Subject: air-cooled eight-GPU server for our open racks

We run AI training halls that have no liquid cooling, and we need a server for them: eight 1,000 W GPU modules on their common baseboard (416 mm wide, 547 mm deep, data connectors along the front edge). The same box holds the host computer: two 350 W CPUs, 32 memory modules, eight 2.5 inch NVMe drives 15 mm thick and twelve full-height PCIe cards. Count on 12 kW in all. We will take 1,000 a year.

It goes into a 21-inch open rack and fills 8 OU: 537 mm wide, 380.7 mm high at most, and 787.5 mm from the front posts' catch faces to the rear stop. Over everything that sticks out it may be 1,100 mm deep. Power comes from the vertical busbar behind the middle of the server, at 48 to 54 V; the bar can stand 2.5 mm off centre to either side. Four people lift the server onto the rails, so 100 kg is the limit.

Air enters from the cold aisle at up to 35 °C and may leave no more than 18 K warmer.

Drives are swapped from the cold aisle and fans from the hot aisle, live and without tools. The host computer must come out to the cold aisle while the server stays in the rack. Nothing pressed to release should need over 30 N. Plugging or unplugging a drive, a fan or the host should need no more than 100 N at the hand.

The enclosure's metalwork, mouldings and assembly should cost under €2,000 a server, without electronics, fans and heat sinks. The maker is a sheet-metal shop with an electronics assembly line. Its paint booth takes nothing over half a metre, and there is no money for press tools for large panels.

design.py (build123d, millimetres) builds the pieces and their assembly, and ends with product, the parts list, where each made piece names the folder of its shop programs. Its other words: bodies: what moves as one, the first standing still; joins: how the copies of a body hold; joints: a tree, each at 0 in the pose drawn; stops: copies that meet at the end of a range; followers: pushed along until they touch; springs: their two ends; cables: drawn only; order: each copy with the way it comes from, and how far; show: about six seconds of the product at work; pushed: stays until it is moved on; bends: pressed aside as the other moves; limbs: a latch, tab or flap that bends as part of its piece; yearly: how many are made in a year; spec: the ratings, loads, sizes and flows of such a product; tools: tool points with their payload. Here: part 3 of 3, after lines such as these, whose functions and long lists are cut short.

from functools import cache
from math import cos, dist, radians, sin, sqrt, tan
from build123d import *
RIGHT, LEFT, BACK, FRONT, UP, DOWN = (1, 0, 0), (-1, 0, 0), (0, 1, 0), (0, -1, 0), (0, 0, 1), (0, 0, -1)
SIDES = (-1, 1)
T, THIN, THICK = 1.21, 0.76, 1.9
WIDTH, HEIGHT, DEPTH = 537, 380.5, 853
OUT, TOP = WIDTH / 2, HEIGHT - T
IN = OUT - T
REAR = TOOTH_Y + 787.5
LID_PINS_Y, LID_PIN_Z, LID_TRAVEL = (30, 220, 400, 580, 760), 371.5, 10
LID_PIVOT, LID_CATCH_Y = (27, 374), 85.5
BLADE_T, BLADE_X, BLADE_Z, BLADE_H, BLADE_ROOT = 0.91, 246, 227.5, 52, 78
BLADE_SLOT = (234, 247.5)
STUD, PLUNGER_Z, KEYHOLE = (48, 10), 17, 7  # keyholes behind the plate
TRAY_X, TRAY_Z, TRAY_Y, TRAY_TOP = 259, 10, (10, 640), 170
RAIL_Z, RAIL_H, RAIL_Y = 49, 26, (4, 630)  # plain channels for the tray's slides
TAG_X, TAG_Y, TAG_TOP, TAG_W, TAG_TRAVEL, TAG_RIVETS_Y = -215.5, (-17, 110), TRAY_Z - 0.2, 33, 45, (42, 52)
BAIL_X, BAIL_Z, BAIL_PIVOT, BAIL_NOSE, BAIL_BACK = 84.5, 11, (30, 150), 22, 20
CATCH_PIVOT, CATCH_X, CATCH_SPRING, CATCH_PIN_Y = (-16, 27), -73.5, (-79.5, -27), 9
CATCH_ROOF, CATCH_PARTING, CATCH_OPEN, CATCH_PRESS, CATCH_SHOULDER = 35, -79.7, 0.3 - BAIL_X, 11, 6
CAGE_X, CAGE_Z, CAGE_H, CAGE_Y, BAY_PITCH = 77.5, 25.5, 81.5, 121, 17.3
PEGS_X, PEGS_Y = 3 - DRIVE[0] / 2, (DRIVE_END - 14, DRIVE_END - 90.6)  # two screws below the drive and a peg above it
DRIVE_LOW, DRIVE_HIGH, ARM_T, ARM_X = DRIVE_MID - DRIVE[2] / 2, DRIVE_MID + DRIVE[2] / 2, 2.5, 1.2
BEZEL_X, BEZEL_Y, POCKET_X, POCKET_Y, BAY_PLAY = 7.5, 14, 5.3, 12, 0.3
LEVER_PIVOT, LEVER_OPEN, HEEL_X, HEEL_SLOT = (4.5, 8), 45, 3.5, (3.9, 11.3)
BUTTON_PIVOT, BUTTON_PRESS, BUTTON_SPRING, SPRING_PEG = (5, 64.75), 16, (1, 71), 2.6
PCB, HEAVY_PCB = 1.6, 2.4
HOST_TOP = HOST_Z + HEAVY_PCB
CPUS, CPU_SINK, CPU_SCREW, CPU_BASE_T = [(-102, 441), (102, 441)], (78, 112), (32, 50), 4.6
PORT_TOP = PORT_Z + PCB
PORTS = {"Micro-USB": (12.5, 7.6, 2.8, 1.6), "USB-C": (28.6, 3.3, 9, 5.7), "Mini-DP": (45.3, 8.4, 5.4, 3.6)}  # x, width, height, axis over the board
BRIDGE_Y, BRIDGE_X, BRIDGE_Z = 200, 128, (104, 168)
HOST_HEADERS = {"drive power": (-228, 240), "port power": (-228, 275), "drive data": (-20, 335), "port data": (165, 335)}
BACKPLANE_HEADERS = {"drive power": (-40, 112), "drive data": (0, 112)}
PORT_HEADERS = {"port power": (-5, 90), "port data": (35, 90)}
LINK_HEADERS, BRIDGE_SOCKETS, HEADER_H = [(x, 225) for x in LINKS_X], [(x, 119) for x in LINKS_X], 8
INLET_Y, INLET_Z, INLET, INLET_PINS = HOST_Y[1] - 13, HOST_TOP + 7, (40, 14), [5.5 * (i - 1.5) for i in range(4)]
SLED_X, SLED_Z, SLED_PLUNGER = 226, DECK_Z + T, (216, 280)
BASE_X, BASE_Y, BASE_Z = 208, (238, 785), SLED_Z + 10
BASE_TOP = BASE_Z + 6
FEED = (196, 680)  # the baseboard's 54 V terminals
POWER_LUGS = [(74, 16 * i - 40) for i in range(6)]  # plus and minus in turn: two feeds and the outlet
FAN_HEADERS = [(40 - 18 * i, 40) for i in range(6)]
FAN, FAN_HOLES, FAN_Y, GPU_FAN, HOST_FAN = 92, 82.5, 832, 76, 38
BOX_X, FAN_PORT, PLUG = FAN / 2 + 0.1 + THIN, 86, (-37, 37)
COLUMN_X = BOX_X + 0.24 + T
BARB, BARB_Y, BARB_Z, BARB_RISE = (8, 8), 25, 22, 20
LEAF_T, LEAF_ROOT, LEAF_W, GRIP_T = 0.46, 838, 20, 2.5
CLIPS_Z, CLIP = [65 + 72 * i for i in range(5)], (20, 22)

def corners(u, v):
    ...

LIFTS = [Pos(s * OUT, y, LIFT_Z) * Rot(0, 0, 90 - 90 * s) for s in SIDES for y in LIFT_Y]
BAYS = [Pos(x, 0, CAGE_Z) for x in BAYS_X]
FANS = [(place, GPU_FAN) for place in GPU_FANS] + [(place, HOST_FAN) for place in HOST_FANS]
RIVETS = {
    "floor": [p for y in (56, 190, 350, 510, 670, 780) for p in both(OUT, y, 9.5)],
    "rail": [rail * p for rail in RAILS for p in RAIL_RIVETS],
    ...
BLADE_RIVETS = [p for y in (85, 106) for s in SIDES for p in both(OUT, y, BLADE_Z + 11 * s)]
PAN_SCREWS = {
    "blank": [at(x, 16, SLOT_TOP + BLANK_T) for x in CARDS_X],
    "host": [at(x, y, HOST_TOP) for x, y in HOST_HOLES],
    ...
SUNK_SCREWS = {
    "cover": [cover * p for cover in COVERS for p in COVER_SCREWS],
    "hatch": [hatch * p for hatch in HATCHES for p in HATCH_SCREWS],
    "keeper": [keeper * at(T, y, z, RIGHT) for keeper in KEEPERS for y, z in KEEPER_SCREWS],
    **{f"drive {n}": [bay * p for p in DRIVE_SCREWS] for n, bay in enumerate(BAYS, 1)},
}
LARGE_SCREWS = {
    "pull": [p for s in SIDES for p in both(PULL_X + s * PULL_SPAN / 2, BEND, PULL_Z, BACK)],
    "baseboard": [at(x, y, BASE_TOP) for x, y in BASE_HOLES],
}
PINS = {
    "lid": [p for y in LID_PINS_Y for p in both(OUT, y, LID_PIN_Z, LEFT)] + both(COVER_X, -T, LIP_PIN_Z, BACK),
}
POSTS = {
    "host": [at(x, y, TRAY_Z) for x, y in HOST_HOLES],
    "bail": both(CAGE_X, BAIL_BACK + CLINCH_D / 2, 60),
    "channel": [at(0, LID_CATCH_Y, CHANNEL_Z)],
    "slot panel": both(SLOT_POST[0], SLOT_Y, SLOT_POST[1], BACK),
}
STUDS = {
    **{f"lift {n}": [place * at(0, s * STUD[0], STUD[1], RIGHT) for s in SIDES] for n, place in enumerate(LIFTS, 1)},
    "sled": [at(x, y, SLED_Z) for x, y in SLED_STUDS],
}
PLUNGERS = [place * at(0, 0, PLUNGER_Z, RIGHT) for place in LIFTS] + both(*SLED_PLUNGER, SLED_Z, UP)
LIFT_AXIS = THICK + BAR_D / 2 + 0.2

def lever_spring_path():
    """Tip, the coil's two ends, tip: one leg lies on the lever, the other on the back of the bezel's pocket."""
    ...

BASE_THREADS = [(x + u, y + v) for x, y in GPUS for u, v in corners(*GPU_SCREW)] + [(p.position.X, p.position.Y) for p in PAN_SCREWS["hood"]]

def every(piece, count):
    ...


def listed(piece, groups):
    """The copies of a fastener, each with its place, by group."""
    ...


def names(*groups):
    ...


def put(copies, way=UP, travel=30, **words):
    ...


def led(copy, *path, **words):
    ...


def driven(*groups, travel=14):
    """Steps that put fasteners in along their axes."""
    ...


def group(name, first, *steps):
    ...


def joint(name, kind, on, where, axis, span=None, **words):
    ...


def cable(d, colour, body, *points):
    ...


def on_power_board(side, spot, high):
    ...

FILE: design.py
def power_cables():
    """From each clip to a power board or the tray's socket, on to the baseboard, and to each fan's socket."""
    back, socket = REAR - T - 16, TRAY_Y[1] + T + 26
    for pole, colour in enumerate(("red", "black")):
        shift = 5 - 10 * pole
        yield cable(7, colour, "frame", ((shift, back, CLIPS_Z[0]), FRONT), ((shift, socket, INLET_Z), FRONT))
        for i, z in enumerate(CLIPS_Z[1:]):
            side = SIDES[i % 2]
            lug = on_power_board(side, POWER_LUGS[i // 2 * 2 + pole], 4) + (0, 5, 0)
            yield cable(7, colour, "frame", ((0, back, z + shift), FRONT), ((side * 30, 782, z + shift), (side, 0, 0)), ((side * 170, 782, z + shift), (side, 0, 0)),
                        ((lug.X, 640, lug.Z), FRONT), (lug, FRONT))
        for side in SIDES:
            lug = on_power_board(side, POWER_LUGS[4 + pole], 4) + (0, 5, 0)
            feed = cable(9, colour, "frame", (lug, BACK), ((lug.X, 560, lug.Z), BACK))
            feed["through"].append(["sled", (side * FEED[0], FEED[1] + 2 * shift, BASE_TOP + 16), DOWN])
            yield feed
    for i, (place, depth) in enumerate(FANS):
        x, _, z = place.position + (PLUG[0], 0, PLUG[1])
        start, side = ((x, REAR - T - 7, z), FRONT), SIDES[i % 4 // 2]
        if depth == HOST_FAN:
            yield cable(3, "yellow", "frame", start, ((side * (12 + 6 * (abs(x) > 150)), socket, INLET_Z), FRONT))
        else:
            header = on_power_board(side, FAN_HEADERS[i // 4 * 2 + i % 2], HEADER_H)
            lane = side * (OUT - 32)
            yield cable(3, "yellow", "frame", start, ((x + side * 12, 794, z), (side, 0, 0)), ((lane, 740, z), FRONT), ((lane, 560, header.Z), FRONT),
                        ((lane, header.Y + 14, header.Z), FRONT), (header, (side, 0, 0)))


def tray_cables():
    """Multi-core cables from the motherboard to the backplane, the port board and the bridge board."""
    top = HOST_TOP + HEADER_H
    for name, (x, y) in HOST_HEADERS.items():
        start, colour = ((x, y, top), UP), "red" if "power" in name else "blue"
        if name in BACKPLANE_HEADERS:
            u, z = BACKPLANE_HEADERS[name]
            yield cable(6, colour, "tray", start, ((u, 190, 70), FRONT), ((u, CAGE_Y + PCB + HEADER_H, z), FRONT))
        else:
            u, v = PORT_HEADERS[name]
            yield cable(5, colour, "tray", start, ((u, 200, 85), FRONT), ((u, 125, 140), FRONT), ((u, v, PORT_TOP + HEADER_H), DOWN))
    for (x, y), (_, z) in zip(LINK_HEADERS, BRIDGE_SOCKETS):
        yield cable(5, "black", "tray", ((x, y, top), UP), ((x, y + 3, z - 25), UP), ((x, BRIDGE_Y + HEAVY_PCB + HEADER_H, z), FRONT))


STEEL, STAINLESS, SPRING_STEEL, PLASTIC = "galvanised steel DX51D", "stainless steel 304", "stainless spring steel 301", "PC-ABS V0"
MADE = {
    (STEEL, "zinc steel"): "Floor, Left wall, Right wall, Rear wall, Deck, Sled, Shelf, Front panel, Post, Channel, Tray stop, Cover, Cover ledge, Rail, Lid, "
    "Latch well, Lid lever, Lift plate, Lift strap, Power cage, Fan column, GPU fan box, Host fan box, Pan, Runner, Fascia, Hatch, Hatch ledge, "
    "Left slot panel, Right slot panel, Blank, Left cage wall, Right cage wall, Cage floor, Cage roof, Brace, Bail",
    ("mild steel S235", "zinc steel"): "Keeper, Bail spacer",
    ("steel DC01", "black paint"): "GPU shroud, Hood, Filler",
    (STAINLESS, "stainless steel"): "Pull handle, Lift bail, Button spring, Catch spring",
    (f"{STAINLESS} quarter-hard", "stainless steel"): "Rack latch",
    (SPRING_STEEL, "stainless steel"): "Fan latch, Shield, Lever spring",
    (PLASTIC, "black plastic"): "Carrier, Drive lever, Tag, Fan grip",
    (PLASTIC, "#76c043 plastic"): "Drive button",
    (PLASTIC, "#d8382f plastic"): "Catch",
    ("PC V0", "black plastic"): "Baffle",
    ("PC V0", "clear"): "Light pipe",
    ("foam", "#8f8480 plastic"): "Latch gasket",
    ("aluminium 1050-H14", "nickel"): "GPU fins",
    ("aluminium 6063-T6", "gold"): "GPU crest",
    ("aluminium 6063-T6", "aluminium"): "Switch sink",
    ("copper", "copper"): "CPU sink base, CPU fins, Copper sink",
    ("FR4", "#1f5fa8 plastic"): "Motherboard, Port board, Backplane, Bridge board, Power board",
}


def male(d, start, end):
    return [{"male": True, "d": d, "pitch": {3: 0.5, 4: 0.7}[d], "from": (0, 0, -start), "to": (0, 0, -end)}]


def tapped(centres, top, bottom):
    return [{"male": False, "d": 3, "pitch": 0.5, "from": (x, y, top), "to": (x, y, bottom)} for x, y in centres]


def unit(name, material="PBT-GF30 V0", finish="black plastic", **words):
    return {"bought": name, "material": material, "finish": finish, **words}


def steel(name, **words):
    return unit(name, "steel", "zinc steel", **words)


GPU_FAN_NAME, HOST_FAN_NAME = "fan 92 x 76 counter-rotating 54 V 130 W 210 CFM 1900 Pa", "fan 92 x 38 54 V 60 W 180 CFM 1000 Pa"
BOUGHT = {
    "Baseboard": unit("eight-GPU baseboard with link switches, 54 V 700 W", "FR4", grams=7500, threads=tapped(BASE_THREADS, BASE_TOP, BASE_Z)),
    "GPU module": unit("GPU chip module 54 V 1000 W", "FR4", grams=550),
    "Vapour chamber": unit("3D vapour chamber 86 x 166 with two flat heat pipes 3 x 130 x 210", "copper", "copper", grams=720),
    "CPU socket": unit("LGA 4710 socket with bolster plate", grams=180, threads=tapped(corners(*CPU_SCREW), 10, 1)),
    "CPU": unit("CPU chip 350 W", "copper", "nickel", grams=120, prop=True),
    "Switch chip": unit("PCIe switch chip 30 W", "FR4", grams=12),
    "Converter chip": unit("bus converter chip 54 V to 12 V, loss 26 W", "FR4", grams=14),
    "Network chip": unit("network chip 10 W", "FR4", grams=5),
    "Drive": unit("2.5 inch NVMe drive 15 mm", "aluminium", "aluminium", grams=150, threads=tapped([(PEGS_X, y) for y in PEGS_Y], DRIVE_LOW, DRIVE_LOW + 4)),
    "GPU fan": unit(GPU_FAN_NAME, grams=420),
    "GPU fan rotor": unit(GPU_FAN_NAME, grams=240),
    "Host fan": unit(HOST_FAN_NAME, grams=190),
    "Host fan rotor": unit(HOST_FAN_NAME, grams=110),
    "Busbar clip": unit("open rack busbar clip 48 V 100 A, float 3", grams=70),
    "Power socket": unit("blind-mate power socket 60 A with signal pins, float 1.5"),
    "Power plug": unit("right-angle power plug 60 A with signal pins"),
    "Fan socket": unit("snap-in blind-mate fan socket, 4 pins, float 1"),
    "Drive socket": unit("SFF-8639 drive socket"),
    "Link plug": unit("high-speed backplane plug"),
    "Network jack": unit("shielded RJ45 jack", finish="nickel"),
    **{f"{name} socket": unit(f"{name} socket", STAINLESS, "nickel") for name in PORTS},
    "Push button": unit("right-angle push switch with cap", finish="grey plastic"),
    "Status lamp": unit("right-angle LED 2 V 10 mA, green", finish="green plastic"),
    "Push pin": unit("sprung heat sink push pin 3", "PA6"),
    "Plunger body": steel("clinch spring plunger 4"),
    "Plunger knob": unit("clinch spring plunger 4", "steel", "#2f7fd0 plastic"),
    "Guide pin": steel("backplane guide pin 5"),
    "Keyhole stud": steel("clinch keyhole stud 5", set=True),
    "Lid lever pin": steel("spring pin 2 x 22"),
    "Carrier pin": steel("knurled pin 2 x 15"),
    "Rivet": steel("countersunk blind rivet 3.2 x 6", set=True),
    "Blade rivet": steel("countersunk blind rivet 3.2 x 5.5", set=True),
    "Leaf rivet": steel("countersunk blind rivet 3.2 x 5", set=True),
    "Tag rivet": steel("shoulder rivet 4 x 2", set=True),
    "GPU screw": steel("captive spring screw M3 x 23", threads=male(3, 16, 23)),
    "CPU screw": steel("captive spring screw M3 x 11", threads=male(3, 3, 11)),
    "Clip screw": steel("shoulder screw 4 x 3.2, M3", threads=male(3, 3.2, 7)),
    "Bail screw": steel("shoulder screw 8 x 2.5, M4 x 10 with locking patch", threads=male(4, 4, 12.5)),
    "Catch screw": steel("shoulder screw 6 x 11.2, M4 with locking patch", threads=male(4, 11.2, 14)),
    "Countersunk screw": steel("undercut countersunk screw M3 x 5", threads=male(3, 1.1, 5)),
    **{piece: {"bought": size} for piece, size in {
        "Pan screw": "ISO7045 M3x6", "Large screw": "ISO7045 M4x10", "Pivot nut": "CLINCH M4", "Lid pin": "STANDOFF M3x6", "Standoff": "STANDOFF M3x10",
        "Port standoff": "STANDOFF M3x7", "Power standoff": "STANDOFF M3x8", "Sled standoff": "STANDOFF M4x10",
        "Catch pin": "STANDOFF M3x6", "Brace standoff": "STANDOFF M3x6", "Roof standoff": "STANDOFF M3x3"}.items()},
}
PIECES = {piece: {"folder": piece.lower().replace(" ", "_"), "material": material, "finish": finish}
          for (material, finish), pieces in MADE.items() for piece in pieces.split(", ")} | BOUGHT
for piece in ("Fan latch", "Shield"):
    PIECES[piece]["flexible"] = True

rivets, pan_screws, sunk_screws = listed("Rivet", RIVETS), listed("Pan screw", PAN_SCREWS), listed("Countersunk screw", SUNK_SCREWS)
large_screws, posts, lid_pins = listed("Large screw", LARGE_SCREWS), listed("Standoff", POSTS), listed("Lid pin", PINS)["lid"]
studs, plungers = listed("Keyhole stud", STUDS), list(zip(every("Plunger body", 6), every("Plunger knob", 6)))
WALLS, CAGE_WALLS = ("Left wall-1", "Right wall-1"), ("Left cage wall-1", "Right cage wall-1")
FAN_UNITS = [(f"{kind} fan-{i}", f"{kind} fan rotor-{i}", f"{kind} fan box-{i}") for kind, count in (("GPU", 12), ("Host", 4)) for i in range(1, count + 1)]
PORT_PARTS = [*every("Network jack", 3), *[f"{name} socket-1" for name in PORTS], *every("Push button", 2), "Status lamp-1", "Network chip-1"]
HOST_PARTS = [*every("CPU socket", 2), *every("Switch chip", 4), *every("Converter chip", 2), "Power plug-1"]
BRIDGE_PARTS = every("Link plug", 4) + every("Guide pin", 2)


def share(piece, n, each):
    """The copies of a piece that belong to the nth unit."""
    return every(piece, n * each)[-each:]


bodies = {
    "frame": [],
    "lid": ["Lid-1", "Latch well-1", "Lid lever pin-1", "Baffle-1", *names(lid_pins, rivets["well"])],
    "lid lever": ["Lid lever-1"],
    "sled": ["Sled-1", "Baseboard-1", "Hood-1", *every("GPU screw", 32), *[body for body, _ in plungers[4:]], *names(studs["sled"], large_screws["baseboard"], pan_screws["hood"]),
             *[copy for piece in ("Sled standoff", "GPU module", "Vapour chamber", "GPU fins", "GPU shroud", "GPU crest") for copy in every(piece, 8)]],
    "tray": [*[f"{piece}-1" for piece in ("Pan", "Fascia", "Left slot panel", "Right slot panel", "Cage floor", "Cage roof", "Motherboard", "Port board", "Backplane", "Bridge board", "Brace", "Catch pin")],
             *[copy for piece in ("Runner", "Hatch", "Hatch ledge", "Filler", "Bail spacer", "Bail screw", "Pivot nut", "Tag rivet", "CPU", "CPU sink base", "CPU fins") for copy in every(piece, 2)],
             *CAGE_WALLS, *HOST_PARTS, *PORT_PARTS, *BRIDGE_PARTS, *every("Blank", 12), *every("CPU screw", 8), *every("Switch sink", 4), *every("Push pin", 8),
             *every("Copper sink", 3), *every("Drive socket", 8), *every("Port standoff", 4), *every("Brace standoff", 4), *every("Roof standoff", 4),
             *names(posts["host"], posts["bail"], posts["slot panel"], sunk_screws["hatch"]),
             *names(*[rivets[key] for key in ("runner", "slot panel", "cage", "cage foot", "cage lip", "fascia")]),
             *names(*[pan_screws[key] for key in ("blank", "host", "port", "backplane", "brace", "brace end", "bridge")])],
    "bail": ["Bail-1", "Catch screw-1", "Catch spring-1"],
    "catch": ["Catch-1"],
    "tag": ["Tag-1"],
    **{f"plunger {n}": [knob] for n, (_, knob) in enumerate(plungers, 1)},
}
joints = [
    joint("lid", "slide", "frame", (0, 400, TOP), FRONT, (0, LID_TRAVEL), after={"lid lever": 70}, lifts_off=True),
    joint("lid lever", "hinge", "lid", (0, *LID_PIVOT), RIGHT, (0, 70), holds_by=["Lid lever pin-1", "Lid lever-1"]),
    joint("sled", "slide", "frame", (0, 500, SLED_Z), BACK, (0, KEYHOLE + 1.8), after={"plunger 5": 3, "plunger 6": 3}, holds_by=["Plunger knob-5", "Deck-1"], lifts_off=True),
    *[joint(f"plunger {n}", "slide", "sled", PLUNGERS[n - 1].position, UP, (0, 3)) for n in (5, 6)],
    joint("tray", "slide", "frame", (0, 300, RAIL_Z), FRONT, (0, 660), after={"catch": CATCH_PRESS, "bail": 40}, comes_out=True),
    joint("bail", "hinge", "tray", (0, *BAIL_PIVOT), LEFT, (0, 40), after={"catch": CATCH_PRESS}, holds_by="hand"),
    joint("catch", "hinge", "bail", (CATCH_X, *CATCH_PIVOT), RIGHT, (0, CATCH_PRESS)),
    joint("tag", "slide", "tray", (TAG_X, 50, TRAY_Z), FRONT, (0, TAG_TRAVEL)),
]
stops = [
    ("lid", 0, "Lid-1", "Front panel-1"), ("lid", LID_TRAVEL, "Lid pin-2", "Right wall-1"), ("lid lever", 0, "Lid lever-1", "Latch well-1"),
    ("lid lever", 70, "Lid lever-1", "Lid-1"), ("tray", 0, "Pan-1", "Tray stop-1"), ("bail", 0, "Bail-1", names(posts["bail"])[0]), ("bail", 40, "Bail-1", "Fascia-1"),
    ("catch", 0, "Catch-1", "Bail-1"), ("catch", CATCH_PRESS, "Catch-1", "Bail-1"), ("tag", 0, "Tag-1", "Tag rivet-1"), ("tag", TAG_TRAVEL, "Tag-1", "Tag rivet-2"),
]
cams = [("tray", "Bail-1", "Shelf-1"), *[(f"carrier {n}", f"Drive lever-{n}", "Cage floor-1") for n in range(1, 9)]]
springs = [{"copy": "Catch spring-1", "from": ["bail", (*CATCH_SPRING, BAIL_Z + THICK)], "to": ["catch", (*CATCH_SPRING, CATCH_ROOF)]}]
limbs = [{"name": f"rack latch {n}", "of": f"Rack latch-{n}", "box": [(BLADE_SLOT[0], -40, -BLADE_H), (OUT + 5, BLADE_ROOT, BLADE_H)],
          "at": (s * (IN - BLADE_T / 2), BLADE_ROOT, BLADE_Z), "axis": (0, 0, -s), "range": (0, 4), "with": [f"Latch gasket-{n}"]} for n, s in enumerate(SIDES, 1)]
joins = [
    *[[f"Cover ledge-{n}", "Front panel-1", "weld"] for n in range(1, 9)],  # spot welds
    *[[ledge, "Fascia-1", "weld"] for ledge in every("Hatch ledge", 2)],  # spot welds
    *[[f"Latch gasket-{n}", f"Rack latch-{n}", "glue"] for n in (1, 2)],
    *[[copy, "Lid-1", "press"] for copy in names(lid_pins)],
    ["Baffle-1", "Lid-1", "glue"], ["Lid lever pin-1", "Latch well-1", "press"],
    *[[copy, "Pan-1", "press"] for copy in names(posts["host"])], [*names(posts["channel"]), "Channel-1", "press"],
    *[[copy, wall, "press"] for pair in (names(posts["bail"]), every("Pivot nut", 2)) for copy, wall in zip(pair, CAGE_WALLS)],
    *[[copy, f"{side} slot panel-1", "press"] for copy, side in zip(names(posts["slot panel"]), ("Left", "Right"))],
    ["Catch pin-1", CAGE_WALLS[0], "press"], *[[copy, "Brace-1", "press"] for copy in every("Brace standoff", 4)],
    *[[copy, "Cage roof-1", "press"] for copy in every("Port standoff", 4) + every("Roof standoff", 4)],
    *[[copy, "Sled-1", "press"] for copy in (*every("Sled standoff", 8), *names(studs["sled"]), "Plunger body-5", "Plunger body-6")],
    *[[copy, wall, "press"] for n, wall in enumerate(WALLS, 1) for copy in share("Power standoff", n, 6)],
    *[[copy, f"Fan column-{i % 4 + 1}", "snap"] for i, copy in enumerate(every("Fan socket", 16))],
    *[[copy, pcb, "solder"] for pcb, parts in (("Motherboard-1", HOST_PARTS), ("Port board-1", PORT_PARTS), ("Bridge board-1", BRIDGE_PARTS),
                                               ("Backplane-1", every("Drive socket", 8))) for copy in parts],
    *[[f"CPU fins-{n}", f"CPU sink base-{n}", "solder"] for n in (1, 2)],
    *[[*pair, "glue"] for pair in zip(every("Copper sink", 3), [*every("Converter chip", 2), "Network chip-1"])],
    *[[copy, "Motherboard-1", "snap"] for copy in every("Push pin", 8)],
    *[[f"{a}-{n}", f"{b}-{n}", how] for n in range(1, 9) for a, b, how in (
        ("GPU fins", "Vapour chamber", "solder"), ("GPU crest", "GPU fins", "glue"), ("GPU shroud", "GPU fins", "glue"),
        ("Drive", "Carrier", "snap"), ("Shield", "Carrier", "snap"), ("Light pipe", "Carrier", "glue"))],
]
units = []  # groups that are built aside

for n, bay in enumerate(BAYS, 1):
    carrier, lever, button, pins, screws = f"Carrier-{n}", f"Drive lever-{n}", f"Drive button-{n}", share("Carrier pin", n, 2), sunk_screws[f"drive {n}"]
    shield, pipe, kicker, (tip, *_, other) = f"Shield-{n}", f"Light pipe-{n}", f"Lever spring-{n}", lever_spring_path()
    bodies |= {f"carrier {n}": [carrier, shield, pipe, kicker, f"Drive-{n}", f"Button spring-{n}", *pins, *names(screws)], f"lever {n}": [lever], f"button {n}": [button]}
    joints += [
        joint(f"carrier {n}", "slide", "tray", bay.position, FRONT, (0, 125), after={f"button {n}": BUTTON_PRESS, f"lever {n}": LEVER_OPEN}, comes_out=True),
        joint(f"lever {n}", "hinge", f"carrier {n}", bay.position + (0, *LEVER_PIVOT), RIGHT, (0, LEVER_OPEN), after={f"button {n}": BUTTON_PRESS}, holds_by=[button, lever]),
        joint(f"button {n}", "hinge", f"carrier {n}", bay.position + (0, *BUTTON_PIVOT), LEFT, (0, BUTTON_PRESS)),
    ]
    stops += [(f"carrier {n}", 0, carrier, "Cage floor-1"), (f"lever {n}", LEVER_OPEN, lever, carrier), *[(f"button {n}", end, button, carrier) for end in (0, BUTTON_PRESS)]]
    springs += [{"copy": f"Button spring-{n}", "from": [f"carrier {n}", tuple(bay.position + (0, POCKET_Y, BUTTON_SPRING[1]))],
                 "to": [f"button {n}", tuple(bay.position + (0, *BUTTON_SPRING))]},
                {"copy": kicker, "from": [f"carrier {n}", tuple(bay.position + other)], "to": [f"lever {n}", tuple(bay.position + tip)]}]
    joins += [[copy, carrier, "press"] for copy in pins]
    units += [group(f"lever {n}", lever, put(kicker, RIGHT)),
              group(f"carrier {n}", carrier, put(f"Button spring-{n}", FRONT), put(button, FRONT), led(f"@lever {n}", (0, 0, -2), (0, -30, 0)), put(pins, RIGHT, 20),
                    put(shield, BACK, 120), put(pipe, BACK, 120), put(f"Drive-{n}", BACK, 105), *driven(screws)),
              group(f"GPU sink {n}", f"Vapour chamber-{n}", put(f"GPU fins-{n}", UP, 220), put(f"GPU crest-{n}"))]

for n, ((place, depth), (fan, rotor, box)) in enumerate(zip(FANS, FAN_UNITS), 1):
    z = place.position.Z + BARB_Z
    bodies |= {f"fan {n}": [fan, box, f"Fan grip-{n}"], f"rotor {n}": [rotor]}
    joints += [joint(f"fan {n}", "slide", "frame", place.position, BACK, (0, 60), after={f"fan latch {n}": 4}, comes_out=True),
               joint(f"rotor {n}", "hinge", f"fan {n}", place.position, BACK)]
    limbs += [{"name": f"fan latch {n}", "of": f"Fan latch-{(n - 1) % 4 + 1}", "box": [(COLUMN_X - 1, LEAF_ROOT + 1, z - LEAF_W), (COLUMN_X + 6, 930, z + LEAF_W)],
               "at": (place.position.X + COLUMN_X + LEAF_T / 2, LEAF_ROOT + 1, z), "axis": DOWN, "range": (0, 4)}]
    stops += [(f"fan {n}", 0, box, f"Fan column-{(n - 1) % 4 + 1}")]
    units += [group(f"fan {n}", box, put([fan, rotor], UP, 100), put(f"Fan grip-{n}", BACK))]
    joins += [[f"Fan grip-{n}", fan, "snap"]]

for n, place in enumerate(LIFTS, 1):
    plate, strap, bail, pair, (body, knob) = f"Lift plate-{n}", f"Lift strap-{n}", f"Lift bail-{n}", names(studs[f"lift {n}"]), plungers[n - 1]
    out = (SIDES[n > 2], 0, 0)
    bodies |= {f"lift {n}": [plate, strap, body, *pair], f"lift bail {n}": [bail]}
    joints += [joint(f"lift {n}", "slide", "frame", place.position, DOWN, (0, KEYHOLE + 1.8), after={f"plunger {n}": 3}, holds_by=[knob, WALLS[n > 2]], lifts_off=True),
               joint(f"plunger {n}", "slide", f"lift {n}", place.position + (0, 0, PLUNGER_Z), out, (0, 3)),
               joint(f"lift bail {n}", "hinge", f"lift {n}", (place * Pos(LIFT_AXIS, 0, 0)).position, (0, -out[0], 0), slack=True)]
    joins += [[strap, plate, "weld"], [body, plate, "press"], *[[stud, plate, "press"] for stud in pair]]  # spot welds
    units += [group(f"lift {n}", plate, put(bail, out), put(strap, out), put(pair, (-out[0], 0, 0)))]

for n, (wall, inward) in enumerate(zip(WALLS, (RIGHT, LEFT)), 1):
    def own(*groups):
        return [(name, place) for group in groups for name, place in group if place.position.X * inward[0] < 0]

    units += [
        group(f"wall {n}", wall, put(share("Power standoff", n, 6), inward), put(f"Rail-{n}", inward), put(share("Keeper", n, 2), inward), put(f"Power board-{n}", inward),
              *driven(own(pan_screws["power"])), put(f"Power cage-{n}", inward, 50), *driven(own(rivets["rail"], rivets["power cage"], sunk_screws["keeper"]))),
        group(f"cage wall {n}", CAGE_WALLS[n - 1], put([f"Pivot nut-{n}", *every("Catch pin", 2 - n)], inward), *driven(own(posts["bail"]))),
        group(f"CPU sink {n}", f"CPU sink base-{n}", put(f"CPU fins-{n}")),
    ]

units += [
    *[group(f"column {n}", f"Fan column-{n}", put(f"Fan latch-{n}", RIGHT), put(share("Leaf rivet", n, 4), LEFT, 14)) for n in range(1, 5)],
    group("rear", "Rear wall-1", put([f"@column {n}" for n in range(1, 5)], BACK), *driven(rivets["column"]),
          put(every("Busbar clip", 5), FRONT, 50), put(every("Clip screw", 10), FRONT)),

    *[group(f"slot panel {n}", f"{side} slot panel-1", put(copy, FRONT)) for n, side, copy in zip((1, 2), ("Left", "Right"), names(posts["slot panel"]))],

    group("channel", "Channel-1", *driven(posts["channel"])),
    group("front", "Front panel-1", put(every("Cover ledge", 8), BACK), put("Post-1", BACK, 110), put("@channel", BACK, 110), *driven(rivets["post"], rivets["channel"])),
    group("sled", "Sled-1", put(every("Sled standoff", 8)), put(names(studs["sled"]), DOWN), put("Baseboard-1"), *driven(large_screws["baseboard"]), put(every("GPU module", 8)),
          put([f"@GPU sink {n}" for n in range(1, 9)], UP, 260), put(every("GPU screw", 32), UP, 260), put(every("GPU shroud", 8), UP, 260),
          put("Hood-1", UP, 260), *driven(pan_screws["hood"])),
    group("lid", "Lid-1", *driven(lid_pins), put("Baffle-1", DOWN)),
    group("latch", "Latch well-1", put("Lid lever-1"), put("Lid lever pin-1", RIGHT)),
    group("motherboard", "Motherboard-1", put(HOST_PARTS), put(every("Switch sink", 4) + every("Copper sink", 2)), put(every("Push pin", 8))),
    group("port board", "Port board-1", put(PORT_PARTS[0]), put(PORT_PARTS[1:]), put("Copper sink-3")),
    group("brace", "Brace-1", put(every("Brace standoff", 4), BACK)),
    group("backplane", "Backplane-1", put(every("Drive socket", 8), FRONT), put("@brace", BACK), *driven(pan_screws["brace"])),
    group("bridge", "Bridge board-1", put(BRIDGE_PARTS, BACK)),
    group("fascia", "Fascia-1", put(every("Hatch ledge", 2), BACK)),
    group("cage", "Cage roof-1", put(every("Roof standoff", 4), FRONT), put(every("Port standoff", 4)), put(every("Filler", 2), DOWN), put("Cage floor-1", DOWN),
          put("@cage wall 1", LEFT), put("@cage wall 2", RIGHT), *driven(rivets["cage"]),
          put("@backplane", BACK, 100), *driven(pan_screws["backplane"], pan_screws["brace end"]), put("@port board", UP, 70), *driven(pan_screws["port"])),
    group("tray", "Pan-1", *driven(posts["host"]), put("Runner-1", LEFT), put("Runner-2", RIGHT), put("Tag-1", DOWN), put(every("Tag rivet", 2), DOWN),
          put("@cage", UP, 170), put("@slot panel 1, @slot panel 2", FRONT, 40), *driven(*[rivets[key] for key in ("runner", "cage foot", "cage lip", "slot panel")]),
          led("@motherboard", (0, 0, 6), (0, 150, 0), (0, 0, 170)), *driven(pan_screws["host"]), put(every("CPU", 2)), put("@CPU sink 1, @CPU sink 2", UP, 80),
          put(every("CPU screw", 8), UP, 80), put("@bridge", BACK), *driven(pan_screws["bridge"]), put(every("Blank", 12), UP, 130), *driven(pan_screws["blank"]),
          led("Bail-1", (0, 0, -38), (0, -120, 0), turn={"at": (0, *BAIL_PIVOT), "axis": LEFT, "angle": 40}), put(every("Bail spacer", 2)),
          put("Bail screw-1", LEFT), put("Bail screw-2", RIGHT),
          put("Catch spring-1"), led("Catch-1", (0, 0, 4), (0, -60, 0)), put("Catch screw-1", RIGHT), put("@fascia", FRONT, 40), *driven(rivets["fascia"]),
          put(every("Hatch", 2), FRONT), *driven(sunk_screws["hatch"])),
]

order = [
    *units, {"put": ["Floor-1"]}, put("Tray stop-1"), *driven(rivets["stop"]), put("Power socket-1", BACK), *driven(pan_screws["inlet"]),
    put("@wall 1", LEFT, 50), put("@wall 2", RIGHT, 50), put("Deck-1", BACK, 630), put("@rear", BACK, 80), *driven(rivets["floor"], rivets["deck"], rivets["rear"]),
    {"put": every("Fan socket", 12), "path": [(0, -40, 0), (0, 0, 300)]}, put(share("Fan socket", 4, 4), FRONT, 830),
    led("@sled", (0, KEYHOLE, 0), (0, 0, 280)), *[put(list(plunger), UP, 280) for plunger in plungers[4:]], put("@tray", FRONT, 660), led("Shelf-1", (0, 0, 8), (0, -180, 0)), put("@front", FRONT, 140), *driven(rivets["shelf"], rivets["front"]),
    put(every("Pull handle", 2), FRONT), {"put": names(large_screws["pull"]), "path": [(0, 140, 0), (0, 0, 200)]},
    *[led(f"Rack latch-{n}", (-5 * s, 0, 0), (0, 135, 0), (-10 * s, 0, 0), (0, 0, 190)) for n, s in enumerate(SIDES, 1)],
    *driven(zip(every("Blade rivet", 8), BLADE_RIVETS)), put(every("Latch gasket", 2), FRONT, 40), put(every("Cover", 4), FRONT), *driven(sunk_screws["cover"]),
    *[put([f"@carrier {n}" for n in range(first, 9, 2)], FRONT, 160) for first in (1, 2)], put([f"@fan {n}" for n in range(1, 17)], BACK, 110),
    put("@latch"), led("@lid", (0, -LID_TRAVEL, 0), (0, 0, 280)), *driven(rivets["well"]),
    *[step for n in range(1, 5) for step in (led(f"@lift {n}", (0, 0, -KEYHOLE), (20 * SIDES[n > 2], 0, 0)), put(list(plungers[n - 1]), (SIDES[n > 2], 0, 0)))],
]

product = {
    "name": "Eight-GPU server, 8 OU",
    "yearly": 1000,
    "pieces": PIECES,
    "bodies": bodies,
    "joins": joins,
    "joints": joints,
    "limbs": limbs,
    "stops": [{"joint": name, "at": end, "between": pair} for name, end, *pair in stops],
    "springs": springs,
    "followers": [{"joint": name, "between": pair, "pushed": True} for name, *pair in cams],
    "bends": [[f"Latch gasket-{n}", "Front panel-1"] for n in (1, 2)],
    "cables": [*power_cables(), *tray_cables()],
    "order": order,
    "show": [
        {"light": True, "move": {f"rotor {n}": 360 for n in range(1, 17)}, "seconds": 1.2, "steady": True},
        {"move": {"button 5": BUTTON_PRESS}, "seconds": 0.3}, {"move": {"lever 5": LEVER_OPEN}, "seconds": 0.5}, {"move": {"button 5": 0, "carrier 5": 90}, "seconds": 0.8},
        {"move": {"button 5": BUTTON_PRESS, "carrier 5": 5.5}, "seconds": 0.6}, {"move": {"lever 5": 0}, "seconds": 0.4}, {"move": {"button 5": 0, "catch": CATCH_PRESS}, "seconds": 0.3},
        {"move": {"bail": 40}, "seconds": 0.7}, {"move": {"tray": 480}, "seconds": 1.6},
    ],
    "spec": {
        "size": [None, None, HEIGHT], "volts": 54, "watts": 12000,
        "mates": [["Right wall-1", "open rack 8OU"], ["Carrier-1", "drive 2.5 bay"], ["Blank-1", "PCIe bracket"], ["Network jack-1", "RJ45 jack"], ["GPU fan box-1", "fan 92 seat"]],
        "swap": {"pull": FRONT, "grip": "Pull handle-1", "release": "rack latch 1", "tools": False},
        "air": {"in": FRONT, "watts": 12000, "rise": 18, "inlet": 35},
        "floats": {clip: 3 for clip in every("Busbar clip", 5)},
    },
}
